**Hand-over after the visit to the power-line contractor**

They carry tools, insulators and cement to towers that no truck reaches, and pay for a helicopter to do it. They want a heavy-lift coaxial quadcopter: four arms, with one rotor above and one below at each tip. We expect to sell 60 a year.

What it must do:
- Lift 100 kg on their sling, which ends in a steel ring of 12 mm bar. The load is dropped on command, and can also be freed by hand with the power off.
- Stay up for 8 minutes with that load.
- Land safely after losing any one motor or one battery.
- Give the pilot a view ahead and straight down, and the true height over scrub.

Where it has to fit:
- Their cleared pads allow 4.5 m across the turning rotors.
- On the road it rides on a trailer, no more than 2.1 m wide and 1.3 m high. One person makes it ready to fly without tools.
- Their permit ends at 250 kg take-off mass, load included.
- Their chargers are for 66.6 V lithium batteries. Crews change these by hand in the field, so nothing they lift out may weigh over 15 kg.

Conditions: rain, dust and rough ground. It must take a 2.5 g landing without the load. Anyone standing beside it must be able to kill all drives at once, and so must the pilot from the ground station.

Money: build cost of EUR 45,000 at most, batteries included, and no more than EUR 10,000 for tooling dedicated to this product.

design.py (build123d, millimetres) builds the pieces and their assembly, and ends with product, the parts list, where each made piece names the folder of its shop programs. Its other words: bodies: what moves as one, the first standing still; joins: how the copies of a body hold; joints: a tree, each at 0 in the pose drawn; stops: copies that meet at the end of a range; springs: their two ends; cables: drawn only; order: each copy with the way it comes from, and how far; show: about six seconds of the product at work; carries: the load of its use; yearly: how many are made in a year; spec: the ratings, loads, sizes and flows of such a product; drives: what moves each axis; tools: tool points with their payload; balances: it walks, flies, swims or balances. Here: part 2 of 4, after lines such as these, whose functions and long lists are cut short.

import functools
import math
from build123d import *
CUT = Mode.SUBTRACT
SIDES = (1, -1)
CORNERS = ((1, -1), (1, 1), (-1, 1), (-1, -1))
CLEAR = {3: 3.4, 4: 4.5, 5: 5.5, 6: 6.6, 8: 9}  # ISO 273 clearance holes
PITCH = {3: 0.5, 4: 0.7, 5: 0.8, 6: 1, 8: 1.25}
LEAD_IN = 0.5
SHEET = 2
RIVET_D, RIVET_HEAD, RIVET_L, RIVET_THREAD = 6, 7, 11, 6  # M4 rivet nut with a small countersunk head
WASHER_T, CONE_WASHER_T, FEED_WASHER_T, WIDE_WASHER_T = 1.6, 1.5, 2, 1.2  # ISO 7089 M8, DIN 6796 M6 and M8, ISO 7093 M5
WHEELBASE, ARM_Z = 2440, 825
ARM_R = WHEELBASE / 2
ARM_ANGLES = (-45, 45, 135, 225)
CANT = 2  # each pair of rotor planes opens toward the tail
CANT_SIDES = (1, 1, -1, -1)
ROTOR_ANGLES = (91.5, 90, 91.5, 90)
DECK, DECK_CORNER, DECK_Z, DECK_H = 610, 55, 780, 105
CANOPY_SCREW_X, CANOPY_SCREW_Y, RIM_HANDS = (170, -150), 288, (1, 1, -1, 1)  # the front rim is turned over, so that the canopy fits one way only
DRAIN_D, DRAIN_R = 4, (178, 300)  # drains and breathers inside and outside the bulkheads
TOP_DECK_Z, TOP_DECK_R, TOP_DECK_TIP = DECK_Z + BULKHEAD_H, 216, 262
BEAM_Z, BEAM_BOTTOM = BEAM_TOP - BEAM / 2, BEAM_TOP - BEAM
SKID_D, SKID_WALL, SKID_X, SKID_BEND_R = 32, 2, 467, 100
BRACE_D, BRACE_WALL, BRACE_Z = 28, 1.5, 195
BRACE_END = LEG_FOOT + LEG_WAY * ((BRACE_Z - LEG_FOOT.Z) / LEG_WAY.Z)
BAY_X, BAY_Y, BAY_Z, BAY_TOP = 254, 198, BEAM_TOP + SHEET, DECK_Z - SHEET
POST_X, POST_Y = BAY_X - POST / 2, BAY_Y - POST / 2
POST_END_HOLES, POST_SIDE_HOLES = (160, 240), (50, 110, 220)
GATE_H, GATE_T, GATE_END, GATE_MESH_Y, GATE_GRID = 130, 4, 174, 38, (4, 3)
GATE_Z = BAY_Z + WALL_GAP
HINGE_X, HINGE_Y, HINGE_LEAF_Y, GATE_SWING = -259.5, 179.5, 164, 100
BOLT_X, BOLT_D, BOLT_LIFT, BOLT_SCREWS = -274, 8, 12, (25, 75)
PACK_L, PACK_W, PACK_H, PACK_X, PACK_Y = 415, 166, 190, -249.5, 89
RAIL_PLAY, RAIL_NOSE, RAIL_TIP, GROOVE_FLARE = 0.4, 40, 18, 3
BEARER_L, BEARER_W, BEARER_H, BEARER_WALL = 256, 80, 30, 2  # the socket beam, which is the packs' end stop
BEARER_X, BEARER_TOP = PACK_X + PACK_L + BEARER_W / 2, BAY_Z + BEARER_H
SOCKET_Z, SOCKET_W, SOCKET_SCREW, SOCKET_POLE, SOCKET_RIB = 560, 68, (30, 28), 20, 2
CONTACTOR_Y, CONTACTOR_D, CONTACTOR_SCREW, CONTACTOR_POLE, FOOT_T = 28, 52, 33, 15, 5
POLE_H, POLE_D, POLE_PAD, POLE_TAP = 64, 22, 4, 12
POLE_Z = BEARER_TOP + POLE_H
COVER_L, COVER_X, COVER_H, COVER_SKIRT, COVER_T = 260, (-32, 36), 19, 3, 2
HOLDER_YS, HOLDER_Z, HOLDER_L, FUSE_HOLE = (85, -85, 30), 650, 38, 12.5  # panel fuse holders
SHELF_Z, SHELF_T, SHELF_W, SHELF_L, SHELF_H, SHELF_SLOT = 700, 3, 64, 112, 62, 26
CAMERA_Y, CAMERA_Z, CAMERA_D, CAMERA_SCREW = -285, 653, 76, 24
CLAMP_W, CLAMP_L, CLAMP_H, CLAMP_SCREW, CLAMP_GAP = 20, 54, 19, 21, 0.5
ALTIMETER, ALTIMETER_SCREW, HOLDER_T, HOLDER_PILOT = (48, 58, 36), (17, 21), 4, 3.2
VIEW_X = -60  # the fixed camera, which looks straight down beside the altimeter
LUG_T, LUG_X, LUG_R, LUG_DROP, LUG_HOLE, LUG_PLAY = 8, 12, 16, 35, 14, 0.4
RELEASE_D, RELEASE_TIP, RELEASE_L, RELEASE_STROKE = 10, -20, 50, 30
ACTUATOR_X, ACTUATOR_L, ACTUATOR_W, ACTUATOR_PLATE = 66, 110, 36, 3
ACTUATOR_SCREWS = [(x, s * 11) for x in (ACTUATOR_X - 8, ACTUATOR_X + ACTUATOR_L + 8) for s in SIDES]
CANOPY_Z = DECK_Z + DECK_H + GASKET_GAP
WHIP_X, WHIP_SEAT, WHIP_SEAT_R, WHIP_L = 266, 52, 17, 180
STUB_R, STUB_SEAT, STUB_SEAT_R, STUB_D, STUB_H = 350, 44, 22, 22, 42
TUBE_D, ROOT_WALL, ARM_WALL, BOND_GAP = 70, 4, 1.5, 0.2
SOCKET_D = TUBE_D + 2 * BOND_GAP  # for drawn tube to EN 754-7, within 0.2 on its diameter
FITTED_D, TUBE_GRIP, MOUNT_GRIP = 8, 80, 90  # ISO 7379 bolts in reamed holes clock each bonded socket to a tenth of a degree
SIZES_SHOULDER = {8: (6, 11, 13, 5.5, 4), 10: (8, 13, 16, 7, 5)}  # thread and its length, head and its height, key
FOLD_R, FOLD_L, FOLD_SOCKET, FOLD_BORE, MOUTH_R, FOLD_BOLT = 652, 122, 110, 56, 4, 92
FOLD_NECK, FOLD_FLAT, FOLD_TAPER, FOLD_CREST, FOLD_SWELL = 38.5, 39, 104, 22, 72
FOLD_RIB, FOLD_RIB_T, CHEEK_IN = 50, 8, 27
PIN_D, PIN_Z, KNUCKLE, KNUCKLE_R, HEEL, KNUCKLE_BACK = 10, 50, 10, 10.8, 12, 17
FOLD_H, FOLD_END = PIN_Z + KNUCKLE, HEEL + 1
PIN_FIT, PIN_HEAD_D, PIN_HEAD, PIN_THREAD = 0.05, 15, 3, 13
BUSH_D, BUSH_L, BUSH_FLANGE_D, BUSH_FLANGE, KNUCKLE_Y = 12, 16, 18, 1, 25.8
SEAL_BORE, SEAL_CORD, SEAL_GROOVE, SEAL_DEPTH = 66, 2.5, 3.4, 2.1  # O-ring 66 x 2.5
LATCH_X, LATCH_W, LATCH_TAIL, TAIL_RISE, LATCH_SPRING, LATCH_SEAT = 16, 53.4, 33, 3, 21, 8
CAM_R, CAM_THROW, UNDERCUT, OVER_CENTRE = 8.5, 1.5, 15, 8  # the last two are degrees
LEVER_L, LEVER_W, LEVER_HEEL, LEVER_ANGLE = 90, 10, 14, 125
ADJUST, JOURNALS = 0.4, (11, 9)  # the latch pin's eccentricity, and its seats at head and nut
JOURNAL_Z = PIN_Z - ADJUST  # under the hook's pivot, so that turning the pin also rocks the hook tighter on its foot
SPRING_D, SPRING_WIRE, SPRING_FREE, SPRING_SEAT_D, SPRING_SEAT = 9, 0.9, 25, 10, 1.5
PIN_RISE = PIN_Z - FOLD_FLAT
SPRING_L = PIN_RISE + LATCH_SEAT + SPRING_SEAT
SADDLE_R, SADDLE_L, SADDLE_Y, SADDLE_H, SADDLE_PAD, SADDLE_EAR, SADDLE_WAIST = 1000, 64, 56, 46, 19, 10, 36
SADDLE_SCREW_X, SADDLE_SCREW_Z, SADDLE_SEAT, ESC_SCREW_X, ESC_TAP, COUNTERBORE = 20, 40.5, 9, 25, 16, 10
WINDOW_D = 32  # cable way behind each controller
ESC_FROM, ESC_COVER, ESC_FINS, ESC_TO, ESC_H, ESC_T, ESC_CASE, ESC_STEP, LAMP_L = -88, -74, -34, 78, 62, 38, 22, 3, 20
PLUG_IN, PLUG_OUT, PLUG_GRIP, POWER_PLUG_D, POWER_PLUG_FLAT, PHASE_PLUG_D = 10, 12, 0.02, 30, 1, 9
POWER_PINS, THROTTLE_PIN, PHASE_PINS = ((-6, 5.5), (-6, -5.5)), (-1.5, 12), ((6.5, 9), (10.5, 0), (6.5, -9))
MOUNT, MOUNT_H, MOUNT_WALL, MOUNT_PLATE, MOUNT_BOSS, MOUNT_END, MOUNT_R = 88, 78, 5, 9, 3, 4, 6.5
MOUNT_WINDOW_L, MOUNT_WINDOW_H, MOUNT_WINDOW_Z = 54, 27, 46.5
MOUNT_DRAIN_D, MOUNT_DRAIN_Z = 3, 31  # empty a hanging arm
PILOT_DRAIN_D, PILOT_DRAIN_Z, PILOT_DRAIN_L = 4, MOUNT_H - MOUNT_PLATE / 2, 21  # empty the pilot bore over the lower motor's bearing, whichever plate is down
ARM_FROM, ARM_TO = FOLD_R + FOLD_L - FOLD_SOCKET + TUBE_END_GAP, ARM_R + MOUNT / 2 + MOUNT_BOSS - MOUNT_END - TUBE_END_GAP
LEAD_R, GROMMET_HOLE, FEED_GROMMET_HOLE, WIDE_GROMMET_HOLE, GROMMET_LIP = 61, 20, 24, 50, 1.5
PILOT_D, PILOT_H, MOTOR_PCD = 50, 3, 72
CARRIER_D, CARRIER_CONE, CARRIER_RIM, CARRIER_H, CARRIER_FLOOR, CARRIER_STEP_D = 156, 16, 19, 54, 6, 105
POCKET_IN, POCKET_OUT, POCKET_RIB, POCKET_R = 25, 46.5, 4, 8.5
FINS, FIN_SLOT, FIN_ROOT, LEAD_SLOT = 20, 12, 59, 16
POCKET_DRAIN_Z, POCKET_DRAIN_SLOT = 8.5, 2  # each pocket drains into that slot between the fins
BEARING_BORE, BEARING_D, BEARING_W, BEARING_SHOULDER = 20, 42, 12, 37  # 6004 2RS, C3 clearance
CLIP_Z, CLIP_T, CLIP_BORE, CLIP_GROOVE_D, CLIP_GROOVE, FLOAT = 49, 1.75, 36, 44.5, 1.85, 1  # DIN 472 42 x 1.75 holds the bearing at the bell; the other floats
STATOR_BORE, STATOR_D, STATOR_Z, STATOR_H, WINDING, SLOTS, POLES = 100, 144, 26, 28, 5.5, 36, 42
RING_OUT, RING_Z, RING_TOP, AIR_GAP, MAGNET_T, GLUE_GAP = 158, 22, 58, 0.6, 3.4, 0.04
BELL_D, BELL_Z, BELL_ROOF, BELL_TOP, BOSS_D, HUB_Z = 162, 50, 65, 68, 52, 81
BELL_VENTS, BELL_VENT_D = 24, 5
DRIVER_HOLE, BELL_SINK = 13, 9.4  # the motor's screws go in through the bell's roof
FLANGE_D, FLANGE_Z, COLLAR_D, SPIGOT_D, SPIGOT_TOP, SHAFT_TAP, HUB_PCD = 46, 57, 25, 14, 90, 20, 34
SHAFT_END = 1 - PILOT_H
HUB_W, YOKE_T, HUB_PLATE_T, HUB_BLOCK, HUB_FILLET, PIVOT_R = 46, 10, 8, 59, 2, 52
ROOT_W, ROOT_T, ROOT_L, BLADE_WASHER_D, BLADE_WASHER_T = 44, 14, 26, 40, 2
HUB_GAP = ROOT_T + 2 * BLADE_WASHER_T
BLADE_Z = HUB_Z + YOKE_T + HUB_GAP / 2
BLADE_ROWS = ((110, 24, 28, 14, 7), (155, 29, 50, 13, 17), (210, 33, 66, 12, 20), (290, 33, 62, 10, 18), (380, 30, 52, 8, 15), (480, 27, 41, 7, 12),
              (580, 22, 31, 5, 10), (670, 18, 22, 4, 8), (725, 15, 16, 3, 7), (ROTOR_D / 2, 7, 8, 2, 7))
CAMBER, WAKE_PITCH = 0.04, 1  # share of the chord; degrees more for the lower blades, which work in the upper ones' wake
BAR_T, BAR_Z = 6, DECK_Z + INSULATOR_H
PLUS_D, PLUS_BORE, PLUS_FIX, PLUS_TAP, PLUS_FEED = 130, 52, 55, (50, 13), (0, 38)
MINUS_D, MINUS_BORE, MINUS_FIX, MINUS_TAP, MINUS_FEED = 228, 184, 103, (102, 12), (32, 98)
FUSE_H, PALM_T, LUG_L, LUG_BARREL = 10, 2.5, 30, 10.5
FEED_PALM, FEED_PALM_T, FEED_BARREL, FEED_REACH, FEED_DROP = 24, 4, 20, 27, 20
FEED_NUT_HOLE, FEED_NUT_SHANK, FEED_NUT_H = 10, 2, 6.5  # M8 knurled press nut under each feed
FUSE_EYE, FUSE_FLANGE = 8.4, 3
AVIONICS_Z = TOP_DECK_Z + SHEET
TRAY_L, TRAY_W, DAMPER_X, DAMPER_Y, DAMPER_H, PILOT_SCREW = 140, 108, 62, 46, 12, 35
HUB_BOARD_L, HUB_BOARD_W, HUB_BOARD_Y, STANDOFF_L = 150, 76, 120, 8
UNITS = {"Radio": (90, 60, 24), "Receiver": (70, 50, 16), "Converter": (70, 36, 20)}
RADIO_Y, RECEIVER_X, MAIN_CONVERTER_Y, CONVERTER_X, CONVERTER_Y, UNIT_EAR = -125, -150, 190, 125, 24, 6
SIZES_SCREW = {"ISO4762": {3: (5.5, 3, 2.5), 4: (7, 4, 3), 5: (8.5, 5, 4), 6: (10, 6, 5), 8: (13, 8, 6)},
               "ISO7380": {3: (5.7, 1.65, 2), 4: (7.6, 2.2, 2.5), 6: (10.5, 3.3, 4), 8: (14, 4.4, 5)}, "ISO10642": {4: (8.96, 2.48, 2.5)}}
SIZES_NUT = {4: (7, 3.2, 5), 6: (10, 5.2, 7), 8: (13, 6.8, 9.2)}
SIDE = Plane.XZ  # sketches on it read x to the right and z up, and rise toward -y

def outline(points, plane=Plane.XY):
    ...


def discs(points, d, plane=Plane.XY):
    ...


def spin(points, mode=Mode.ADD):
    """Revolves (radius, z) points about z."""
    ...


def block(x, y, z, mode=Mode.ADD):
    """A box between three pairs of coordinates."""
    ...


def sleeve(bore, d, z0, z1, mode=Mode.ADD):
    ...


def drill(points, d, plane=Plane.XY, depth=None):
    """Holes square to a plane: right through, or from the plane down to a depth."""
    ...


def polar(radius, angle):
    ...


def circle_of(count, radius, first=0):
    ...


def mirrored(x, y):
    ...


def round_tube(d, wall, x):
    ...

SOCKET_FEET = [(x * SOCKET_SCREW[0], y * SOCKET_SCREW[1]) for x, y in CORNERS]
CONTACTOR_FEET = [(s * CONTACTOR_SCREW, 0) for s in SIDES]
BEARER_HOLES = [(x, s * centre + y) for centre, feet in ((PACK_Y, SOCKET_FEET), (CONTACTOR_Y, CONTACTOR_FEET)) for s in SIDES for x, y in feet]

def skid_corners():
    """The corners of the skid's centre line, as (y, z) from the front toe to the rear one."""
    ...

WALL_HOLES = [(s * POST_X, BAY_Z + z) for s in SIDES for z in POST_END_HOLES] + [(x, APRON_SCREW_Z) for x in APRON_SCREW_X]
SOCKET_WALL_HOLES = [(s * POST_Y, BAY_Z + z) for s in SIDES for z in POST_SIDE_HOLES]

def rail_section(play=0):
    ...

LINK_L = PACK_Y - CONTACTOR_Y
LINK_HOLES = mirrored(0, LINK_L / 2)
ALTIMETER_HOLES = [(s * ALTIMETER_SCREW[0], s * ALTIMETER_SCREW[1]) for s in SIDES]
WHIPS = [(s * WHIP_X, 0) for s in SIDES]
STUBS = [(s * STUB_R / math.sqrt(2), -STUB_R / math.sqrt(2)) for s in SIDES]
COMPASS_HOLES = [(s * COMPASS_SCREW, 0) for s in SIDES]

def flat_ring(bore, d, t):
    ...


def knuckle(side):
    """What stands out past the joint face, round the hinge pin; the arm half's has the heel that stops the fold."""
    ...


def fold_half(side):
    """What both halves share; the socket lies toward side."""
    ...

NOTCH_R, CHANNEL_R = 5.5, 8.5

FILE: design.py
def make_arm_fold():
    half, tongue = fold_half(1), knuckle(1)
    with BuildPart() as part:
        add(half)
        with BuildSketch(Plane.XY.offset(-FOLD_FLAT)):
            with Locations((KNUCKLE_BACK + FOLD_L / 2, 0)):
                RectangleRounded(FOLD_L, 2 * CHEEK_IN, CHANNEL_R)
        extrude(amount=-FOLD_H, mode=CUT)
        for s in SIDES:
            with BuildSketch(SIDE.offset(s * KNUCKLE_Y)):
                with Locations((0, -FOLD_FLAT - FOLD_H / 2)):
                    RectangleRounded(2 * HEEL, FOLD_H, NOTCH_R)
            extrude(amount=s * FOLD_FLAT, mode=CUT)
        extrude(tongue, amount=KNUCKLE_Y, both=True)
        drill([(0, -PIN_Z)], BUSH_D, SIDE)
        drill([(LATCH_X, JOURNAL_Z)], JOURNALS[1], SIDE)
        drill([(LATCH_X, JOURNAL_Z)], JOURNALS[0], SIDE, FOLD_FLAT)
        drill([(LATCH_X + LATCH_SPRING, 0)], SPRING_SEAT_D, Plane.XY.offset(FOLD_FLAT), SPRING_SEAT)
    return part.part


# The sprung hook snaps over the open lever's cam; shut past centre, the cam draws it tight with about 1.8 kN. Load pulls the undercut hook down on its foot,
# so it lets go only with the lever open, the arm carried and the tail pressed
CAM_CENTRE = -polar(CAM_THROW, UNDERCUT + OVER_CENTRE)
THROAT_R, HOOK_LIP, HOOK_NOSE, LATCH_BACK, LATCH_BOSS, LATCH_FOOT, FORK_END, FORK_W = 5.2, 3.5, (-56, 7), 17, 9.5, 13, 8, LEVER_W + 1
LEVER_UNDER, LEVER_TIP, LEVER_NECK, LEVER_FILLET = WASHER_T + SIZES_SHOULDER[FITTED_D][3] - PIN_RISE, 5, (-14, 5), 6.5


def latch_outline():
    """The hook seen from the side, about its pivot."""
    seat, throat = Vector(-2 * LATCH_X, 0) + CAM_CENTRE - polar(CAM_R, UNDERCUT), CAM_R + CAM_THROW + 0.2
    lip, corner = (tuple(seat + polar(along, 90 + UNDERCUT))[:2] for along in (-HOOK_LIP, (throat - seat.Y) / math.cos(math.radians(UNDERCUT))))
    inside = (corner, (-LATCH_FOOT, throat), (LATCH_BOSS + 4, TAIL_RISE))
    with BuildSketch(SIDE) as sketch:
        Polygon(corner, lip, (lip[0] - 2, lip[1]), HOOK_NOSE, (HOOK_NOSE[0] + 5, LATCH_BACK), (LATCH_X, LATCH_BACK), (LATCH_TAIL, LATCH_SEAT + 1), (LATCH_TAIL, TAIL_RISE),
                inside[2], (PIN_D / 2, -LATCH_BOSS), (-LATCH_FOOT, -PIN_RISE), inside[1], align=None)
        fillet([sketch.vertices().sort_by_distance(p)[0] for p in inside], THROAT_R)
    return sketch.sketch


def latch_fork():
    """The slot in which the lever lies."""
    with BuildSketch() as sketch:
        SlotCenterPoint((HOOK_NOSE[0], 0), (-FORK_END - FORK_W / 2, 0), FORK_W)
    return sketch.sketch


def make_latch():
    side, fork = latch_outline(), latch_fork()
    with BuildPart() as part:
        extrude(side, amount=LATCH_W / 2, both=True)
        extrude(fork, amount=LATCH_BACK, both=True, mode=CUT)
        drill([(0, 0)], PIN_D, SIDE)
        drill([(LATCH_SPRING, 0)], SPRING_SEAT_D, Plane.XY.offset(LATCH_SEAT), LATCH_SEAT + PIN_RISE)
    return part.part


def lever_outline():
    """About its pivot, shut: it lies on the head of the tube's bolt. Open, its heel stands on the floor of the channel."""
    heel = tuple(polar(LEVER_HEEL, LEVER_ANGLE - math.degrees(math.asin(PIN_RISE / LEVER_HEEL))))[:2]
    with BuildSketch(SIDE) as sketch:
        Polygon((0, LEVER_UNDER), tuple(CAM_CENTRE + polar(CAM_R, 10))[:2], heel, LEVER_NECK, (-LEVER_L, LEVER_UNDER + LEVER_TIP), (-LEVER_L, LEVER_UNDER), align=None)
        with Locations(CAM_CENTRE):
            Circle(CAM_R)
        fillet([sketch.vertices().sort_by_distance(p)[0] for p in (LEVER_NECK, (-CAM_R, LEVER_UNDER))], LEVER_FILLET)
        fillet(sketch.vertices().group_by(Axis.X)[0], 2)
    return sketch.sketch


def make_lock_lever():
    side = lever_outline()
    with BuildPart() as part:
        extrude(side, amount=LEVER_W / 2, both=True)
        extrude(discs([CAM_CENTRE], 2 * CAM_R, SIDE), amount=LATCH_W / 2, both=True)
        drill([(0, 0)], PIN_D, SIDE)
    return part.part


def make_latch_spring():
    with BuildPart() as part:
        spin([(SPRING_D / 2 - SPRING_WIRE, 0), (SPRING_D / 2, 0), (SPRING_D / 2, SPRING_L), (SPRING_D / 2 - SPRING_WIRE, SPRING_L)])
    return part.part


PIN_GRIP = 2 * FOLD_FLAT - 0.3


def pin_profile(tip_d, head_d):
    """From the threaded tip up to the head, which bears at z = 0; a pin with two diameters steps between the cheeks."""
    small, large, tip, cheek = (tip_d - PIN_FIT) / 2, (head_d - PIN_FIT) / 2, -PIN_GRIP - PIN_THREAD, CHEEK_IN - FOLD_FLAT
    step = [(small, cheek), (large, cheek)] if large > small else []
    return [(0, tip), (3.2, tip), (4, tip + 0.8), (4, -PIN_GRIP), (small, small - 4 - PIN_GRIP), *step, (large, 0),
            (PIN_HEAD_D / 2, 0), (PIN_HEAD_D / 2, PIN_HEAD - 1), (PIN_HEAD_D / 2 - 1, PIN_HEAD), (0, PIN_HEAD)]


PIN_FLATS, PIN_RELIEF_D, PIN_RELIEF = 13, 6.3, 2
CRANK_FROM, CRANK_TO = CHEEK_IN - FOLD_FLAT, 0.2 - CHEEK_IN - FOLD_FLAT


def make_fold_pin(tip_d=PIN_D, head_d=PIN_D):
    with BuildPart() as part:
        spin(pin_profile(tip_d, head_d))
        spin([(PIN_RELIEF_D / 2, -PIN_GRIP), (PIN_D, -PIN_GRIP), (PIN_D, -PIN_GRIP - PIN_RELIEF), (PIN_RELIEF_D / 2, -PIN_GRIP - PIN_RELIEF)], CUT)
        Box(PIN_FLATS, PIN_HEAD_D * 2, 4 * PIN_GRIP, mode=Mode.INTERSECT)
    return part.part


def make_latch_pin():
    """The latch turns on its eccentric middle: turned by its flats and locked by its nut, it sets the fold's preload and takes up wear."""
    stepped = make_fold_pin(*JOURNALS[::-1])
    with BuildPart() as part:
        add(stepped)
        extrude(discs([(0, ADJUST)], PIN_D - PIN_FIT, Plane.XY.offset(CRANK_FROM)), amount=CRANK_TO - CRANK_FROM)
    return part.part


BUSH_PRESS, BUSH_PLAY = 0.04, 0.03
FOLD_BUSH, LUG_BUSH = (PIN_D + BUSH_PLAY, BUSH_D, BUSH_L), (RELEASE_D + LUG_PLAY, LUG_HOLE, LUG_T)  # bore, seat, length


def bush_profile(bore, seat, length):
    r = (seat + BUSH_PRESS) / 2
    return [(bore / 2, -length), (r - 0.3, -length), (r, LEAD_IN - length), (r, 0), (BUSH_FLANGE_D / 2, 0), (BUSH_FLANGE_D / 2, BUSH_FLANGE), (bore / 2, BUSH_FLANGE)]


def make_fold_bush():
    with BuildPart() as part:
        spin(bush_profile(*FOLD_BUSH))
    return part.part


def make_lug_bush():
    with BuildPart() as part:
        spin(bush_profile(*LUG_BUSH))
    return part.part


# ---------------------------------------------------------------- outer arms

def make_arm_tube():
    with BuildPart() as part:
        extrude(round_tube(TUBE_D, ARM_WALL, 0), amount=ARM_TO - ARM_FROM)
        drill([(FOLD_R + FOLD_BOLT - ARM_FROM, 0)], FITTED_D)
        drill([(ARM_R - LEAD_R - ARM_FROM, 0)], GROMMET_HOLE)
        drill([(SADDLE_R - ARM_FROM, 0)], WINDOW_D, SIDE)
        drill([(ARM_R - ARM_FROM, 0)], FITTED_D, SIDE)
    return part.part


def saddle_outline():
    half = [(CLAMP_GAP, SADDLE_H), (SADDLE_EAR, SADDLE_H), (SADDLE_WAIST, SADDLE_PAD), (SADDLE_Y, SADDLE_PAD)]
    with BuildSketch(Plane.YZ) as sketch:
        Polygon(*[(y, -z) for y, z in half], *half[::-1], align=None)
        fillet([sketch.vertices().sort_by_distance(p)[0] for p in mirrored(SADDLE_WAIST, SADDLE_PAD)], 12)
        Circle(TUBE_D / 2, mode=CUT)
    return sketch.sketch


def make_saddle():
    """Half of the clamp that carries the controllers: plain holes above, tapped ones below."""
    top, bottom, pad = ([(s * x, z) for s in SIDES] for x, z in ((SADDLE_SCREW_X, SADDLE_SCREW_Z), (SADDLE_SCREW_X, -SADDLE_SCREW_Z), (ESC_SCREW_X, 0)))
    with BuildPart() as part:
        extrude(saddle_outline(), amount=SADDLE_L / 2, both=True)
        drill([(0, 0)], WINDOW_D, SIDE)
        drill(top, CLEAR[5], SIDE)
        drill(bottom, 5, SIDE)
        drill(top, COUNTERBORE, SIDE.offset(-SADDLE_SEAT), SADDLE_Y)
        drill(pad, 5 - PITCH[5], SIDE)
        drill(pad, 5, SIDE.offset(ESC_TAP - SADDLE_Y), ESC_TAP)
    return part.part


MOTOR_FACES = [Rot(turn, 0, 0) * Pos(0, 0, MOUNT_H) for turn in (CANT, 180 - CANT)]
MOTOR_HOLES = circle_of(4, MOTOR_PCD / 2, 45)


def canted(y, height):
    """Where a face that stands so high over the tube's axis lies at y."""
    return height / math.cos(math.radians(CANT)) + y * math.tan(math.radians(CANT))


def mount_section():
    wall, w = MOUNT / 2 - MOUNT_WALL, MOUNT / 2
    y = wall - MOUNT_R
    z = math.sqrt((wall + MOUNT_R)**2 - y**2)
    touch = Vector(y, z) * (wall / (wall + MOUNT_R))
    with BuildSketch() as window:
        with BuildLine():
            Polyline((wall, z), *[(s * wall, canted(s * wall, MOUNT_H - MOUNT_PLATE)) for s in SIDES], (-wall, z))
            ThreePointArc((-touch.X, touch.Y), (0, wall), touch)
            for s in SIDES:
                ThreePointArc((s * wall, z), (s * y, z - MOUNT_R), (s * touch.X, touch.Y))
        make_face()
        fillet(window.vertices().sort_by(Axis.Y)[-2:], MOUNT_R)
    with BuildSketch(Plane.YZ) as sketch:
        Polygon(*[(sy * w, sz * canted(sy * w, MOUNT_H)) for sy, sz in CORNERS], align=None)
        add(window.sketch, mode=CUT)
        mirror(window.sketch, Plane.XZ, mode=CUT)
    return sketch.sketch


MOUNT_BOSS_D = 76


def make_motor_mount():
    end = MOUNT / 2 + MOUNT_BOSS
    with BuildPart() as part:
        extrude(mount_section(), amount=MOUNT / 2, both=True)
        extrude(discs([(0, 0)], MOUNT_BOSS_D, Plane.YZ), amount=end)
        drill([(0, 0)], SOCKET_D, Plane.YZ.offset(end - MOUNT_END), 2 * MOUNT)
        chamfer(part.edges().filter_by(GeomType.CIRCLE).filter_by(lambda e: abs(e.radius - SOCKET_D / 2) < 0.01).sort_by(Axis.X)[0], LEAD_IN)
        for s in SIDES:
            with BuildSketch(SIDE.offset(s * MOUNT / 2)):
                with Locations(*mirrored(0, MOUNT_WINDOW_Z)):
                    RectangleRounded(MOUNT_WINDOW_L, MOUNT_WINDOW_H, MOUNT_R)
            extrude(amount=MOUNT_WALL + 2, both=True, mode=CUT)
        drill([(0, 0)], FITTED_D, SIDE)
        drill(mirrored(0, MOUNT_DRAIN_Z), MOUNT_DRAIN_D, Plane.YZ.offset(end), MOUNT_END)
        drill(mirrored(0, PILOT_DRAIN_Z), PILOT_DRAIN_D, Plane.YZ.offset(PILOT_DRAIN_L - MOUNT / 2), PILOT_DRAIN_L)
        for face in MOTOR_FACES:
            drill([(0, 0)], PILOT_D, Plane(face), MOUNT_PLATE + 2)
            drill(MOTOR_HOLES, 6, Plane(face), MOUNT_PLATE + 2)
    return part.part


# ---------------------------------------------------------------- motors and rotors

HUB_HOLES = circle_of(4, HUB_PCD / 2, 45)
BELL_HOLES = circle_of(2, HUB_PCD / 2)
PIVOTS = [(s * PIVOT_R, 0) for s in SIDES]
POCKET_DRAINS = [Plane((x, y, POCKET_DRAIN_Z), z_dir=(x, y, 0)) for x, y in circle_of(4, FIN_ROOT, POCKET_DRAIN_SLOT * 360 / FINS)]
PILOT_FIT, BEARING_PRESS, BEARING_SLIP = 0.06, 0.01, 0.02  # the fixed bearing's seat is K7, the floating one's H7


def carrier_profile():
    """Outside from the pilot up, and the bore from the top down."""
    pilot, seat, bore, rim = (PILOT_D - PILOT_FIT) / 2, STATOR_BORE / 2 - GLUE_GAP, (BEARING_D - BEARING_PRESS) / 2, CARRIER_D / 2
    outside = [(pilot - LEAD_IN, -PILOT_H), (pilot, LEAD_IN - PILOT_H), (pilot, 0), (MOUNT / 2, 0), (rim, CARRIER_CONE), (rim, CARRIER_RIM), (CARRIER_STEP_D / 2, CARRIER_RIM),
               (CARRIER_STEP_D / 2, STATOR_Z), (seat, STATOR_Z), (seat, CARRIER_H - LEAD_IN), (seat - LEAD_IN, CARRIER_H)]
    slip, floor = (BEARING_D + BEARING_SLIP) / 2, BEARING_W + FLOAT - PILOT_H
    inside = [(bore + LEAD_IN, CARRIER_H), (bore, CARRIER_H - LEAD_IN), (bore, CLIP_Z - BEARING_W), (BEARING_SHOULDER / 2, CLIP_Z - BEARING_W),
              (BEARING_SHOULDER / 2, floor), (slip, floor), (slip, LEAD_IN - PILOT_H), (slip + LEAD_IN, -PILOT_H)]
    return outside, inside


def carrier_pocket():
    with BuildSketch(Plane.XY.offset(CARRIER_FLOOR)) as sketch:
        Circle(POCKET_OUT)
        Circle(POCKET_IN, mode=CUT)
        with Locations((POCKET_RIB / 2, POCKET_RIB / 2)):
            Rectangle(CARRIER_D, CARRIER_D, align=Align.MIN, mode=Mode.INTERSECT)
        fillet(sketch.vertices(), POCKET_R)
    return sketch.sketch


def make_stator_carrier():
    pocket = carrier_pocket()
    with BuildPart() as part:
        spin(sum(carrier_profile(), []))
        sleeve(0, CLIP_GROOVE_D, CLIP_Z, CLIP_Z + CLIP_GROOVE, CUT)
        for k in range(4):
            extrude(pocket.rotate(Axis.Z, 90 * k), amount=CARRIER_H, mode=CUT)
        with BuildSketch():
            with PolarLocations(0, FINS):
                SlotCenterPoint((CARRIER_D / 2, 0), (FIN_ROOT, 0), FIN_SLOT)
            SlotCenterPoint((-CARRIER_D / 2, 0), (-LEAD_R, 0), LEAD_SLOT)
        extrude(amount=CARRIER_RIM, mode=CUT)
        drill(MOTOR_HOLES, CLEAR[6])
        for plane in POCKET_DRAINS:
            drill([(0, 0)], DRAIN_D, plane, FIN_ROOT - POCKET_OUT + 2)
    return part.part


BELL_EDGE = 1.5


def bell_profile():
    """Outside from the skirt up to the boss, and inside from the boss down."""
    r, seat, back = BELL_D / 2, RING_OUT / 2 + GLUE_GAP, STATOR_D / 2 + AIR_GAP + MAGNET_T
    outside = [(r, BELL_Z), (r, BELL_TOP - BELL_EDGE), (r - BELL_EDGE, BELL_TOP), (BOSS_D / 2 + 3, BELL_TOP), (BOSS_D / 2, BELL_TOP + 3), (BOSS_D / 2, HUB_Z - LEAD_IN), (BOSS_D / 2 - LEAD_IN, HUB_Z)]
    inside = [(SPIGOT_D / 2, HUB_Z), (SPIGOT_D / 2, BELL_ROOF), (back, BELL_ROOF), (back, RING_TOP), (seat, RING_TOP), (seat, BELL_Z + LEAD_IN), (seat + LEAD_IN, BELL_Z)]
    return outside, inside


BELL_VENT_Z = (RING_TOP + BELL_ROOF) / 2


def make_bell():
    """Screwed to the shaft, with which it is balanced and goes into the bearings before the magnets reach the stator."""
    with BuildPart() as part:
        spin(sum(bell_profile(), []))
        with PolarLocations(BELL_D / 2, BELL_VENTS):
            with Locations((0, 0, BELL_VENT_Z)):
                Cylinder(BELL_VENT_D / 2, 16, rotation=(0, 90, 0), mode=CUT)
        drill(HUB_HOLES, CLEAR[6])
        drill(MOTOR_HOLES, DRIVER_HOLE)
        with Locations(*[(x, y, HUB_Z) for x, y in BELL_HOLES]):
            CounterSinkHole(CLEAR[4] / 2, BELL_SINK / 2, counter_sink_angle=90)
    return part.part


SPIGOT_FIT, SHAFT_FIT = 0.04, 0.01  # the shaft is ground to k5


def shaft_profile():
    """From the end that takes the screw up to the flange, and on to the spigot."""
    r, spigot = (BEARING_BORE + SHAFT_FIT) / 2, (SPIGOT_D - SPIGOT_FIT) / 2
    return ([(r - LEAD_IN, SHAFT_END), (r, SHAFT_END + 1), (r, CLIP_Z), (COLLAR_D / 2, CLIP_Z), (COLLAR_D / 2, FLANGE_Z), (FLANGE_D / 2, FLANGE_Z)],
            [(FLANGE_D / 2, BELL_ROOF), (spigot, BELL_ROOF), (spigot, SPIGOT_TOP - 1), (spigot - LEAD_IN, SPIGOT_TOP)])


def make_motor_shaft():
    with BuildPart() as part:
        spin([(0, SHAFT_END), *sum(shaft_profile(), []), (0, SPIGOT_TOP)])
        drill([(0, 0)], 8, Plane.XY.offset(SHAFT_END + SHAFT_TAP), SHAFT_TAP)
        drill([(0, 0)], 8 - 1.2, Plane.XY.offset(SHAFT_END + SHAFT_TAP + 4), SHAFT_TAP)
        drill(HUB_HOLES, 6)
        drill(BELL_HOLES, 4)
    return part.part


SPACER_BORE, SPACER_L = BEARING_BORE + 0.2, CLIP_Z + PILOT_H - 2 * BEARING_W


def make_bearing_spacer():
    """The shaft's screw clamps both inner rings through it."""
    with BuildPart() as part:
        sleeve(SPACER_BORE, COLLAR_D, 0, SPACER_L)
    return part.part


PIVOT_HOLE, BLADE_GRIP = 10, 35  # ISO 7379 10 x 35; its shoulder ends 1 mm inside the yoke, and the nut sets the friction
BLADE_WASHER_BORE = PIVOT_HOLE + 0.3


def make_blade_washer():
    """It passes the blade's bending to yoke and plate. Washers are faced in steps of 0.05, from 0.1 under to 0.1 over,
    and picked so that each root has up to 0.05 of play in its fork until the nut is drawn up."""
    return flat_ring(BLADE_WASHER_BORE, BLADE_WASHER_D, BLADE_WASHER_T)


def hub_piece(t, block):
    with BuildPart() as part:
        with BuildSketch():
            SlotCenterToCenter(2 * PIVOT_R, HUB_W)
        extrude(amount=t)
        if block:
            Box(HUB_BLOCK, HUB_W, t + block, align=(Align.CENTER, Align.CENTER, Align.MIN))
            fillet(part.edges().filter_by(Axis.Y).group_by(Axis.Z)[0], HUB_FILLET)
        drill([(0, 0)], SPIGOT_D)
        drill(HUB_HOLES, CLEAR[6])
        drill(PIVOTS, PIVOT_HOLE)
    return part.part


def make_hub_yoke():
    return hub_piece(YOKE_T, HUB_GAP)


def make_hub_plate():
    return hub_piece(HUB_PLATE_T, 0)


def blade_section(hand, radius, ahead, behind, t, pitch, root=False):
    """Nose, back, trailing edge and face of the blade at one radius; the root's section is a plain rectangle."""
    chord = ahead + behind
    arch = lambda share: 0 if root else CAMBER * chord * (4 * share * (1 - share) - 0.5)
    at = lambda share, up: Vector(radius - PIVOT_R, hand * (ahead - share * chord), arch(share) + up * t).rotate(Axis.X, hand * pitch)
    shares, halves = ((0, 0.25, 0.6, 1), (0.5,) * 4) if root else ((0.04, 0.28, 0.65, 1), (0.24, 0.5, 0.35, 0.06))
    back, face = ([at(share, s * half) for share, half in zip(shares, halves)] for s in SIDES)
    return Wire([Edge.make_spline([face[0], at(0, 0), back[0]], parameters=[0, 1, 2]), Edge.make_spline(back, parameters=[0, 1, 2, 3]),
                 Edge.make_line(back[-1], face[-1]), Edge.make_spline(face[::-1], parameters=[0, 1, 2, 3])])


def make_blade(hand, steeper=0):
    """hand 1 turns anticlockwise seen from above; the origin is the pivot."""
    root = blade_section(hand, PIVOT_R + ROOT_L, ROOT_W / 2, ROOT_W / 2, ROOT_T, 0, root=True)
    with BuildPart() as part:
        with BuildSketch():
            Circle(ROOT_W / 2)
            Rectangle(ROOT_L, ROOT_W, align=(Align.MIN, Align.CENTER))
            Circle(PIVOT_HOLE / 2, mode=CUT)
        extrude(amount=ROOT_T / 2, both=True)
        add(Solid.make_loft([root, *(blade_section(hand, *row, pitch + steeper) for *row, pitch in BLADE_ROWS)]))
    return part.part


# ---------------------------------------------------------------- bought parts

@functools.cache
def make_screw(name):
    standard, size = name.split()
    d, length = map(int, size[1:].split("x"))
    head, high, key = SIZES_SCREW[standard][d]
    r, top, tip = d / 2, 0 if standard == "ISO10642" else high, min(0.12 * d, 0.6)
    heads = {"ISO4762": [(r, 0), (head / 2, 0), (head / 2, 0.9 * high), (0.45 * head, high)], "ISO10642": [(r, -high), (head / 2, 0)],
             "ISO7380": [(r, 0), (head / 2, 0), (head / 2, 0.2 * high), (0.2 * head + 0.2 * key, high)]}
    with BuildPart() as part:
        with BuildSketch(SIDE) as sketch:
            Polygon((0, -length), (r - tip, -length), (r, tip - length), *heads[standard], (0, top), align=None)
            if standard == "ISO7380":
                with BuildLine():
                    Line(*heads[standard][2:])
                    SagittaArc(*heads[standard][2:], -0.1 * high)
                make_face()
        revolve(axis=Axis.Z)
        with BuildSketch(Plane.XY.offset(top)):
            RegularPolygon(key / 2, 6, major_radius=False)
        extrude(amount=-0.55 * high, mode=CUT)
    return part.part


def make_tapping_screw():
    with BuildPart() as part:
        spin([(0, -32), (0.4, -32), (2.1, -28.6), (2.1, 0), (4, 0), (4, 2), (2.6, 3.5), (0, 3.5)])
    return part.part


def make_shoulder_screw(d, grip):
    thread_d, thread_l, head, high, key = SIZES_SHOULDER[d]
    r, t, tip = (d - 0.04) / 2, thread_d / 2, -grip - thread_l
    with BuildPart() as part:
        spin([(0, tip), (t - 0.6, tip), (t, tip + 0.6), (t, -grip), (r, -grip), (r, 0), (head / 2, 0), (head / 2, high - 0.7), (head / 2 - 0.7, high), (0, high)])
        with BuildSketch(Plane.XY.offset(high)):
            RegularPolygon(key / 2, 6, major_radius=False)
        extrude(amount=-0.6 * high, mode=CUT)
    return part.part


def make_rivet_nut():
    r, plain = RIVET_D / 2, RIVET_THREAD - RIVET_L
    with BuildPart() as part:
        spin([(2.4, 0), (RIVET_HEAD / 2, 0), (r, r - RIVET_HEAD / 2), (r, -RIVET_L), (2, -RIVET_L), (2, plain), (2.4, plain)])
    return part.part


def make_bearing_ring(bore, d, seat):
    with BuildPart() as part:
        sleeve(bore, d, 0, BEARING_W)
        chamfer(part.edges().filter_by(GeomType.CIRCLE).filter_by(lambda e: abs(2 * e.radius - seat) < 0.01), LEAD_IN)
    return part.part


def make_nut(d, flats, high, top=0):
    with BuildPart() as part:
        with BuildSketch():
            RegularPolygon(flats / 2, 6, major_radius=False)
        extrude(amount=high)
        if top:
            spin([(0, high), (0.47 * flats, high), (0.47 * flats, top - 1), (0.4 * flats, top), (0, top)])
        drill([(0, 0)], d)
    return part.part


def make_flange_nut():
    nut = make_nut(6, *SIZES_NUT[6])
    with BuildPart() as part:
        add(nut)
        spin([(3, 0), (7.1, 0), (7.1, 1.1), (3, 2.5)])
    return part.part


def make_circlip():
    with BuildPart() as part:
        sleeve(CLIP_BORE, CLIP_GROOVE_D, 0, CLIP_T)
        block((0, CLIP_GROOVE_D), (-5, 5), (0, CLIP_T), CUT)
    return part.part


def make_washer(bore, d, t):
    with BuildPart() as part:
        sleeve(bore, d, 0, t)
    return part.part


def make_clinch_nut(d, body, high, hole):
    with BuildPart() as part:
        sleeve(d, body, 0, high)
        sleeve(d, hole, -0.9, 0)
    return part.part


def make_feed_nut():
    nut = make_nut(8, SIZES_NUT[8][0], FEED_NUT_H)
    with BuildPart() as part:
        add(nut)
        sleeve(8, FEED_NUT_HOLE, -FEED_NUT_SHANK, 0)
    return part.part


def make_insert(d, length):
    return make_washer(d, d + 1, -length)


def make_seal():
    with BuildPart() as part:
        Torus((SEAL_BORE + SEAL_CORD) / 2, SEAL_CORD / 2)
    return part.part


def make_grommet(hole, groove):
    with BuildPart() as part:
        sleeve(hole - 4, hole + 2 * GROMMET_LIP, -GROMMET_LIP, groove + GROMMET_LIP)
        sleeve(hole, hole + 2 * GROMMET_LIP, 0, groove, CUT)
    return part.part


def make_skid_plug():
    r = SKID_D / 2
    with BuildPart() as part:
        spin([(r - 6, -20), (r - SKID_WALL - 1, -20), (r - SKID_WALL, -18), (r - SKID_WALL, 0), (r, 0), (r, 8), (0, 8), (0, 2), (r - 6, 2)])
        fillet(part.edges().group_by(Axis.Z)[-1], 6)
    return part.part


def make_stator():
    with BuildPart() as part:
        with BuildSketch(Plane.XY.offset(STATOR_Z)):
            Circle(STATOR_D / 2)
            Circle(STATOR_BORE / 2, mode=CUT)
            with PolarLocations(STATOR_D / 2, SLOTS):
                Rectangle(28, 3, mode=CUT)
        extrude(amount=STATOR_H)
        for z in (STATOR_Z - WINDING, STATOR_Z + STATOR_H):
            sleeve(STATOR_BORE + 8, STATOR_D - 4, z, z + WINDING)
    return part.part


def make_magnet_ring():
    inside = STATOR_D / 2 + AIR_GAP
    with BuildPart() as part:
        with BuildSketch(Plane.XY.offset(STATOR_Z)):
            Circle(inside + MAGNET_T)
            Circle(inside, mode=CUT)
            with PolarLocations(inside, POLES):
                Rectangle(4 * MAGNET_T, 1.5, mode=CUT)
        extrude(amount=STATOR_H)
        sleeve(2 * (inside + MAGNET_T), RING_OUT, RING_Z, RING_TOP)
    return part.part


def power_plug_section():
    """Its flat keys it."""
    with BuildSketch(SIDE) as sketch:
        Circle(POWER_PLUG_D / 2)
        with Locations((POWER_PLUG_FLAT, 0)):
            Rectangle(POWER_PLUG_D, POWER_PLUG_D, align=(Align.MIN, Align.CENTER), mode=CUT)
    return sketch.sketch

def make_controller():
    h, lid, socket = ESC_H / 2, ESC_T + ESC_STEP, power_plug_section()
    feet = [(s * ESC_SCREW_X, 0) for s in SIDES]
    with BuildPart() as part:
        block((ESC_COVER, ESC_FINS), (0, lid), (-h - ESC_STEP, h + ESC_STEP))
        fillet(part.faces().sort_by(Axis.Y)[-1].edges(), ESC_STEP)
        block((ESC_COVER, ESC_FINS), (ESC_CASE, ESC_CASE + 1), (-ESC_H, ESC_H), CUT)
        block((ESC_FROM, ESC_FINS), (0, ESC_T), (-h, h))
        fillet(part.edges().filter_by(Axis.Z).group_by(Axis.X)[0].sort_by(Axis.Y)[-1], 6)
        block((ESC_FINS, ESC_TO + LAMP_L), (0, ESC_CASE), (-h, h))
        for k in range(-3, 4):
            block((ESC_FINS + 3, ESC_TO - 2), (ESC_CASE, ESC_T - 2), (9 * k - 1.25, 9 * k + 1.25))
        drill(feet, CLEAR[5], SIDE)
        drill(feet, COUNTERBORE, SIDE.offset(-ESC_CASE), ESC_T)
        extrude(socket, amount=-PLUG_IN, mode=CUT)
        drill(PHASE_PINS, PHASE_PLUG_D, SIDE, PLUG_IN)
    return part.part


def make_plug(section):
    """Its sealing sleeve grips the socket's wall."""
    tight = offset(section, PLUG_GRIP, kind=Kind.INTERSECTION)
    with BuildPart() as part:
        extrude(tight, amount=PLUG_IN, dir=(0, 1, 0))
        extrude(tight, amount=PLUG_OUT, dir=(0, -1, 0))
    return part.part


def make_lamp():
    with BuildPart() as part:
        block((ESC_TO, ESC_TO + LAMP_L), (ESC_CASE, ESC_T), (3 - ESC_H / 2, ESC_H / 2 - 3))
        fillet(part.faces().sort_by(Axis.Y)[-1].edges(), 4)
    return part.part


NOSE_W, NOSE_H, NOSE_L, NOSE_TAPER, CONTACT_D, CONTACT_Y = 64, 28, 24, 3, 10, 15


def nose_section(x, z, play):
    with BuildSketch(Plane.YZ.offset(x)) as sketch:
        with Locations((0, z)):
            RectangleRounded(NOSE_W + 2 * play, NOSE_H + 2 * play, 8 + play)
    return sketch.sketch


def make_pack():
    z, floor = SOCKET_Z - BAY_Z, PACK_L - NOSE_L - 1
    flare = [outline(rail_section(RAIL_PLAY + more), Plane.YZ.offset(x)) for x, more in ((PACK_L - RAIL_NOSE, 0), (PACK_L, GROOVE_FLARE))]
    with BuildPart() as part:
        block((0, PACK_L), (-PACK_W / 2, PACK_W / 2), (0, PACK_H))
        fillet(part.edges().filter_by(Axis.X), 8)
        extrude(outline(rail_section(RAIL_PLAY), Plane.YZ), amount=PACK_L, mode=CUT)
        loft(flare, mode=CUT)
        block((0, 30), (-50, 50), (PACK_H - 48, PACK_H - 20), CUT)
        block((10, 30), (-50, 50), (PACK_H - 20, PACK_H - 10), CUT)
        extrude(nose_section(floor, z, 0.2), amount=NOSE_L + 1, mode=CUT)
        extrude(discs([(s * CONTACT_Y, z) for s in SIDES], CONTACT_D - 0.1, Plane.YZ.offset(floor)), amount=NOSE_L - 8)
        chamfer(part.edges().filter_by(GeomType.CIRCLE).filter_by_position(Axis.X, floor + 1, PACK_L - 1), 2)
    return part.part


def poles(points):
    """Raised pads with M8 threads."""
    extrude(discs(points, POLE_D, Plane.XY.offset(POLE_H)), amount=-POLE_PAD)
    drill(points, 8, Plane.XY.offset(POLE_H), POLE_TAP)


SOCKET_POLES, CONTACTOR_POLES = [(-CONTACTOR_POLE, 0), (SOCKET_POLE, 0)], [(s * CONTACTOR_POLE, 0) for s in SIDES]


def make_pack_socket():
    """Its tapered nose enters the pack 9 mm before the contacts meet; the insert floats inside it."""
    face, z = -BEARER_W / 2, SOCKET_Z - BEARER_TOP
    nose = [nose_section(x, z, play) for x, play in ((face + 2, 0), (face - NOSE_L + 2 * NOSE_TAPER, 0), (face - NOSE_L, -NOSE_TAPER))]
    with BuildPart() as part:
        block((face + 2, -face - 2), (-SOCKET_W / 2, SOCKET_W / 2), (0, POLE_H - POLE_PAD))
        loft(nose, ruled=True)
        drill([(s * CONTACT_Y, z) for s in SIDES], CONTACT_D, Plane.YZ.offset(face), NOSE_L)
        poles(SOCKET_POLES)
        block((SOCKET_RIB - 4, SOCKET_RIB + 4), (-20, 20), (0, POLE_H + COVER_H))
        drill([(SOCKET_RIB, 0)], 4, Plane.XY.offset(POLE_H + COVER_H), 9)
        drill(SOCKET_FEET, CLEAR[4])
        drill(SOCKET_FEET, 8, Plane.XY.offset(POLE_H), POLE_H - FOOT_T)
    return part.part


def make_contactor():
    with BuildPart() as part:
        with BuildSketch():
            SlotCenterToCenter(2 * CONTACTOR_SCREW, 12)
        extrude(amount=FOOT_T)
        sleeve(0, CONTACTOR_D, 0, POLE_H - POLE_PAD)
        poles(CONTACTOR_POLES)
        drill(CONTACTOR_FEET, CLEAR[4])
    return part.part


SWITCH_L = 36
SWITCH_BODY = [(0, -SWITCH_L), (9, -SWITCH_L), (9, -12), (11, -12), (11, 0), (14.5, 0), (14.5, 8), (9, 8)]


def make_key_switch():
    with BuildPart() as part:
        spin([*SWITCH_BODY, (9, 12), (0, 12)])
        block((-1, 1), (-5, 5), (4, 12), CUT)
    return part.part


def make_stop_button():
    with BuildPart() as part:
        spin([*SWITCH_BODY, (9, 14), (20, 14), (20, 20), (12, 25), (0, 25)])
    return part.part


def make_fuse_holder():
    with BuildPart() as part:
        spin([(0, -HOLDER_L - SHEET), (5, -HOLDER_L - SHEET), (5, -12), (6, -12), (6, 0), (8, 0), (8, 3), (6.5, 3), (6.5, 9), (0, 9)])
    return part.part


def make_fuse():
    with BuildPart() as part:
        block((-10, 10), (-11, 11), (0, FUSE_H))
        drill([(0, 0)], FUSE_EYE)
    return part.part


def make_fuse_bush():
    """Keeps the screw off the lug, so that all current goes through the fuse."""
    with BuildPart() as part:
        sleeve(6.2, 15, 0, FUSE_FLANGE)
        sleeve(6.2, FUSE_EYE - 0.3, -FUSE_H, 0)
    return part.part


def make_lug(eye):
    with BuildPart() as part:
        extrude(discs([(0, 0)], 15), amount=PALM_T)
        block((0, 14), (-5, 5), (0, PALM_T))
        extrude(discs([(0, LUG_BARREL / 2 + 0.2)], LUG_BARREL, Plane.YZ.offset(12)), amount=LUG_L - 12)
        drill([(0, 0)], eye)
    return part.part


def make_feed_lug():
    with BuildPart() as part:
        extrude(discs([(0, 0)], FEED_PALM), amount=FEED_PALM_T)
        block((0, FEED_REACH), (-FEED_BARREL / 2, FEED_BARREL / 2), (0, FEED_PALM_T))
        extrude(discs([(FEED_REACH, 0)], FEED_BARREL, Plane.XY.offset(FEED_PALM_T)), amount=-FEED_DROP - FEED_PALM_T)
        drill([(0, 0)], 8.4)
    return part.part


def make_unit(name):
    length, width, high = UNITS[name]
    with BuildPart() as part:
        block((-length / 2, length / 2), (-width / 2, width / 2), (0, high))
        fillet(part.edges().filter_by(Axis.Z), 3)
        with Locations(*[(0, 6 * k, high) for k in range(-2, 3)]):
            Box(length - 16, 3, 6, mode=CUT)
        block((-length / 2 - 2 * UNIT_EAR, length / 2 + 2 * UNIT_EAR), (-UNIT_EAR, UNIT_EAR), (0, SHEET))
        drill([(s * (length / 2 + UNIT_EAR), 0) for s in SIDES], CLEAR[3])
    return part.part


PILOT_L, PILOT_W, PILOT_TALL = 94, 44, 18


def make_flight_controller():
    with BuildPart() as part:
        block((-PILOT_L / 2, PILOT_L / 2), (-PILOT_W / 2, PILOT_W / 2), (0, PILOT_TALL))
        block((-19, 19), (-19, 19), (PILOT_TALL, 32))
        fillet(part.edges().filter_by(Axis.Z), 2)
        drill([(s * PILOT_SCREW, 0) for s in SIDES], 3, Plane.XY.offset(6), 6)
    return part.part


def make_damper():
    with BuildPart() as part:
        spin([(0, -5), (1.5, -5), (1.5, 0), (6, 0), (6, 2), (4.5, DAMPER_H / 2), (6, DAMPER_H - 2), (6, DAMPER_H), (1.5, DAMPER_H), (1.5, DAMPER_H - 5), (0, DAMPER_H - 5)])
    return part.part


def make_compass():
    with BuildPart() as part:
        spin([(0, 0), (38, 0), (38, 10), (32, 16), (0, 16)])
        drill(COMPASS_HOLES, 3, Plane.XY.offset(8), 8)
    return part.part


AERIAL_STUD = 13


def make_whip():
    with BuildPart() as part:
        spin([(0, -AERIAL_STUD), (4, -AERIAL_STUD), (4, 0), (8, 0), (8, 14), (5, 18), (5, 60), (3, 70), (2, WHIP_L), (0, WHIP_L)])
    return part.part


def make_stub():
    with BuildPart() as part:
        spin([(0, -AERIAL_STUD), (4, -AERIAL_STUD), (4, 0), (STUB_D / 2 - 2, 0), (STUB_D / 2 + 1, 2), (STUB_D / 2 + 1, 10), (STUB_D / 2, 12), (STUB_D / 2, STUB_H), (0, STUB_H)])
        fillet(part.edges().group_by(Axis.Z)[-1], 7)
    return part.part


HINGE_Z, HINGE_L, HINGE_KNUCKLE, LEAF_T = BAY_Z + sum(POST_SIDE_HOLES[:2]) / 2, 84, 3.5, 6
GATE_X = -BAY_X - GATE_T


def make_post_leaf():
    face = -BAY_X - HINGE_X
    with BuildPart() as part:
        block((face - SHEET, face), (0, BAY_Y - HINGE_Y), (-HINGE_L / 2, HINGE_L / 2))
        for s in SIDES:
            sleeve(0, 2 * HINGE_KNUCKLE, s * 22, s * HINGE_L / 2)
            block((0, face), (0, HINGE_KNUCKLE - 1), (s * 22, s * HINGE_L / 2))
        sleeve(0, 4, -22, 22)
        drill([(POST_Y - HINGE_Y, BAY_Z + z - HINGE_Z) for z in POST_SIDE_HOLES[:2]], CLEAR[4], Plane.YZ)
    return part.part


def make_gate_leaf():
    face = GATE_X - HINGE_X
    with BuildPart() as part:
        block((face - LEAF_T, face), (HINGE_LEAF_Y - HINGE_Y - 8, -5), (-HINGE_L / 2, HINGE_L / 2))
        block((-HINGE_KNUCKLE, face), (-5, 0), (-21.9, 21.9))
        sleeve(0, 2 * HINGE_KNUCKLE - 0.4, -21.9, 21.9)
        drill([(0, 0)], 4.1)
        drill([(HINGE_LEAF_Y - HINGE_Y, BAY_Z + z - HINGE_Z) for z in POST_SIDE_HOLES[:2]], 4, Plane.YZ)
    return part.part


BOLT_CASE, BOLT_COLLAR = (6, 92), 40


def make_bolt_case():
    face = GATE_X - BOLT_X
    with BuildPart() as part:
        block((-12, face), (-12, 12), BOLT_CASE)
        fillet(part.edges().filter_by(Axis.Z).group_by(Axis.X)[0], 6)
        drill([(0, 0)], BOLT_D + 0.1)
        sleeve(0, 12.2, BOLT_COLLAR, BOLT_COLLAR + 4 + BOLT_LIFT, CUT)
        drill([(0, z) for z in BOLT_SCREWS], 4, Plane.YZ.offset(face), 8)
    return part.part


def make_bolt_pin():
    top = BOLT_CASE[1]
    with BuildPart() as part:
        spin([(0, -11), (BOLT_D / 2 - 1, -11), (BOLT_D / 2, -10), (BOLT_D / 2, top + 4), (10, top + 9), (10, top + 14), (0, top + 14)])
        sleeve(0, 12, BOLT_COLLAR, BOLT_COLLAR + 4)
    return part.part


GIMBAL_H, GIMBAL_FOOT = 32, 3.5
CAMERA_DROP = SHELF_Z + SHELF_T - CAMERA_Z


def make_gimbal_base():
    with BuildPart() as part:
        sleeve(0, 40, 0, GIMBAL_H)
        fillet(part.edges().group_by(Axis.Z)[-1], 5)
        block((-CAMERA_SCREW - 5, CAMERA_SCREW + 5), (-8, 8), (0, GIMBAL_FOOT))
        drill([(s * CAMERA_SCREW, 0) for s in SIDES], CLEAR[3])
        sleeve(0, 12.1, 0, 14, CUT)
        sleeve(0, 18.1, 10, 14, CUT)
    return part.part


def make_gimbal_yoke():
    r = CAMERA_D / 2
    with BuildPart() as part:
        for s in SIDES:
            extrude(discs([(0, 0)], 36, Plane.YZ.offset(s * (r - 4))), amount=s * 11)
            block((s * (r - 2), s * (r + 5)), (-11, 11), (0, r + 6))
            extrude(discs([(0, 0)], 10, Plane.YZ.offset(s * (r - 4))), amount=-s * 8)
        block((-r, r), (-11, 11), (r + 1, r + 6))
        sleeve(0, 20, r + 6, CAMERA_DROP - 0.1)
        sleeve(0, 12, r + 6, CAMERA_DROP + 12)
        sleeve(0, 18, CAMERA_DROP + 10.05, CAMERA_DROP + 13.9)
    return part.part


def make_camera():
    r = CAMERA_D / 2
    with BuildPart() as part:
        Sphere(r, rotation=(0, 90, 0))
        Box(2 * (r - 4.1), CAMERA_D + 2, CAMERA_D + 2, mode=Mode.INTERSECT)
        extrude(discs([(0, 0)], 38, SIDE), amount=r + 2)
        drill([(0, 0)], 30, SIDE.offset(r + 2), 3)
        for s in SIDES:
            drill([(0, 0)], 10.1, Plane((s * r, 0, 0), z_dir=(s, 0, 0)), 12.2)
    return part.part


def make_altimeter():
    with BuildPart() as part:
        Box(*ALTIMETER, align=(Align.CENTER, Align.CENTER, Align.MAX))
        fillet(part.edges().filter_by(Axis.Z), 6)
        drill(ALTIMETER_HOLES, 4, Plane.XY, 9)
    return part.part


def make_down_camera():
    """As large as the altimeter, whose holder it fits; their undersides are level, so that neither stands in the other's view."""
    housing = make_altimeter()
    with BuildPart() as part:
        add(housing)
        drill([(0, 0)], 24, Plane.XY.rotated((180, 0, 0)).offset(ALTIMETER[2]), 1)
    return part.part


def make_actuator():
    w = ACTUATOR_W / 2
    with BuildPart() as part:
        block((ACTUATOR_X, ACTUATOR_X + ACTUATOR_L), (-w, w), (-w, LUG_DROP - ACTUATOR_PLATE))
        fillet(part.edges().filter_by(Axis.X).group_by(Axis.Z)[0], 12)
        block((ACTUATOR_SCREWS[0][0] - 6, ACTUATOR_SCREWS[-1][0] + 6), (-w, w), (LUG_DROP - ACTUATOR_PLATE, LUG_DROP))
        drill(ACTUATOR_SCREWS, CLEAR[4], Plane.XY.offset(LUG_DROP), ACTUATOR_PLATE)
        extrude(discs([(ACTUATOR_X + ACTUATOR_L - w - 6, 0)], 10, Plane.XY.offset(-w)), amount=-3)
        with BuildSketch(Plane.XY.offset(-w - 3)):  # the hand wheel, which works the pin without power
            with Locations((ACTUATOR_X + ACTUATOR_L - w - 6, 0)):
                RegularPolygon(w, 8)
        extrude(amount=-10)
        drill([(0, 0)], 8.1, Plane.YZ.offset(ACTUATOR_X + 30 + RELEASE_STROKE), 30 + RELEASE_STROKE)
    return part.part


def make_actuator_rod():
    with BuildPart() as part:
        sleeve(0, 6, -10, 0)
        sleeve(0, 8, 0, ACTUATOR_X + 30 - RELEASE_TIP - RELEASE_L)
    return part.part


# ---------------------------------------------------------------- where the copies stand

def facing(point, way):
    """A place whose z points along way."""
    return Plane(tuple(point), z_dir=way).location


def level(points, z, turn=Location()):
    return [Pos(x, y, z) * turn for x, y in points]


OVER, X_UP, Y_UP = Rot(180, 0, 0), Rot(0, 90, 0), Rot(-90, 0, 0)
AROUND = [Rot(0, 0, 90 * k) for k in range(4)]
DIAGONALS = [Rot(0, 0, a) for a in ARM_ANGLES]
ARMS = [Pos(0, 0, ARM_Z) * d for d in DIAGONALS]
FOLDS = [a * Pos(FOLD_R, 0, 0) for a in ARMS]
FOLD_PINS = [f * Pos(x, 0, z) * Y_UP for f in FOLDS for x, z in ((0, -PIN_Z), (-LATCH_X, PIN_Z))]
LATCH_PINS = [f * Pos(LATCH_X, 0, JOURNAL_Z) * Y_UP * Rot(0, 0, 180) for f in FOLDS]
TUBE_BOLTS = [f * Pos(s * FOLD_BOLT, 0, 0) for f in FOLDS for s in (-1, 1)]
SADDLES = [a * Pos(SADDLE_R, 0, 0) * turn for a in ARMS for turn in (Location(), OVER)]
CONTROLLERS = [s * Pos(0, SADDLE_Y, 0) for s in SADDLES]
TIPS = [a * Pos(ARM_R, 0, 0) for a in ARMS]
MOTORS = [t * Rot(turn, 0, 0) * Pos(0, 0, MOUNT_H) for t, s in zip(TIPS, CANT_SIDES) for turn in (s * CANT, 180 - s * CANT)]
ROTORS = [m * Rot(0, 0, ROTOR_ANGLES[k // 2]) for k, m in enumerate(MOTORS)]
BLADES = [r * Rot(0, 0, turn) * Pos(PIVOT_R, 0, BLADE_Z) for r in ROTORS for turn in (0, 180)]
BEARINGS = [Pos(0, 0, z) for z in (-PILOT_H, CLIP_Z - BEARING_W)]
TUBE_GROOVE = TUBE_D / 2 - math.sqrt((TUBE_D / 2 - ARM_WALL)**2 - (GROMMET_HOLE / 2 + GROMMET_LIP)**2)
WALLS = [turn * Pos(0, -BAY_Y, 0) * Rot(90, 0, 0) for turn in AROUND[::2]]
SOCKET_WALL, GATE = (Plane.YZ.offset(x).location for x in (BAY_X, GATE_X))
HINGE, BOLT = Pos(HINGE_X, HINGE_Y, HINGE_Z), Pos(BOLT_X, 0, GATE_Z)
GIMBAL, CAMERA = Pos(0, CAMERA_Y, SHELF_Z + SHELF_T), Pos(0, CAMERA_Y, CAMERA_Z)
BRACES = [turn * Pos(0, BRACE_END.Y, BRACE_Z) for turn in AROUND[::2]]
CLAMPS = [Pos(x, -BRACE_END.Y, BRACE_Z) for x in (0, VIEW_X)]
SKIDS = [Pos(s * SKID_X, 0, SKID_D / 2) for s in SIDES]
TOES = [skid * facing((0, *toe), Vector(0, *toe) - Vector(0, *heel)) for skid in SKIDS for toe, heel in (skid_corners()[:2], skid_corners()[:-3:-1])]
PLUS_LUGS, MINUS_LUGS = ([d * Pos(x, y, BAR_Z + BAR_T) for d in DIAGONALS for x, y in mirrored(*tap)] for tap in (PLUS_TAP, MINUS_TAP))
PLUS_FEEDS = [Pos(0, s * PLUS_FEED[1], BAR_Z + BAR_T) * Rot(0, 0, -s * 90) for s in SIDES]
MINUS_FEEDS = [Pos(MINUS_FEED[0], s * MINUS_FEED[1], BAR_Z + BAR_T) * Rot(0, 0, s * 90) for s in SIDES]
POLES_AT = Pos(BEARER_X, 0, POLE_Z)
LINKS = [POLES_AT * Pos(-CONTACTOR_POLE, s * (CONTACTOR_Y + LINK_L / 2), 0) for s in SIDES]
PLUS_POLES, MINUS_POLES = ([POLES_AT * Pos(x, s * y, FEED_PALM_T) * Rot(0, 0, s * 90) for s in SIDES] for x, y in ((CONTACTOR_POLE, CONTACTOR_Y), (SOCKET_POLE, PACK_Y)))
FUSE_TOPS = [p * Pos(0, 0, FUSE_H + PALM_T) for p in PLUS_LUGS]
LUG_TOPS = [p * Pos(0, 0, PALM_T) for p in MINUS_LUGS]
FEED_TOPS = [p * Pos(0, 0, FEED_PALM_T) for p in PLUS_FEEDS + MINUS_FEEDS]
POLE_TOPS = [*(link * p for link in LINKS for p in level(LINK_HOLES, BAR_T)), *PLUS_POLES, *MINUS_POLES]
BEARER_NUTS = [Pos(BEARER_X, 0, 0) * p for p in level(BEARER_HOLES, BEARER_TOP)]
RIMS = [turn * Pos(0, DECK / 2, DECK_Z + DECK_H / 2) * Rot(0, 90 - 90 * hand, 0) * Pos(0, 0, -DECK_H / 2) for turn, hand in zip(AROUND, RIM_HANDS)]
HINGE_HOLES = [GATE * Pos(POST_Y, BAY_Z + z, GATE_T) * OVER for z in POST_SIDE_HOLES[:2]]
RIVET_NUTS = [*(w * p for w in WALLS for p in level(WALL_HOLES, 0)), *(SOCKET_WALL * p for p in level(SOCKET_WALL_HOLES, 0)), *HINGE_HOLES, *level(ACTUATOR_SCREWS, BEAM_BOTTOM, OVER),
              *BEARER_NUTS]
TRAY_Z, HUB_BOARD_Z = AVIONICS_Z + DAMPER_H, TOP_DECK_Z + STANDOFF_L
AERIALS = level(WHIPS, CANOPY_Z + WHIP_SEAT) + level(STUBS, CANOPY_Z + STUB_SEAT)
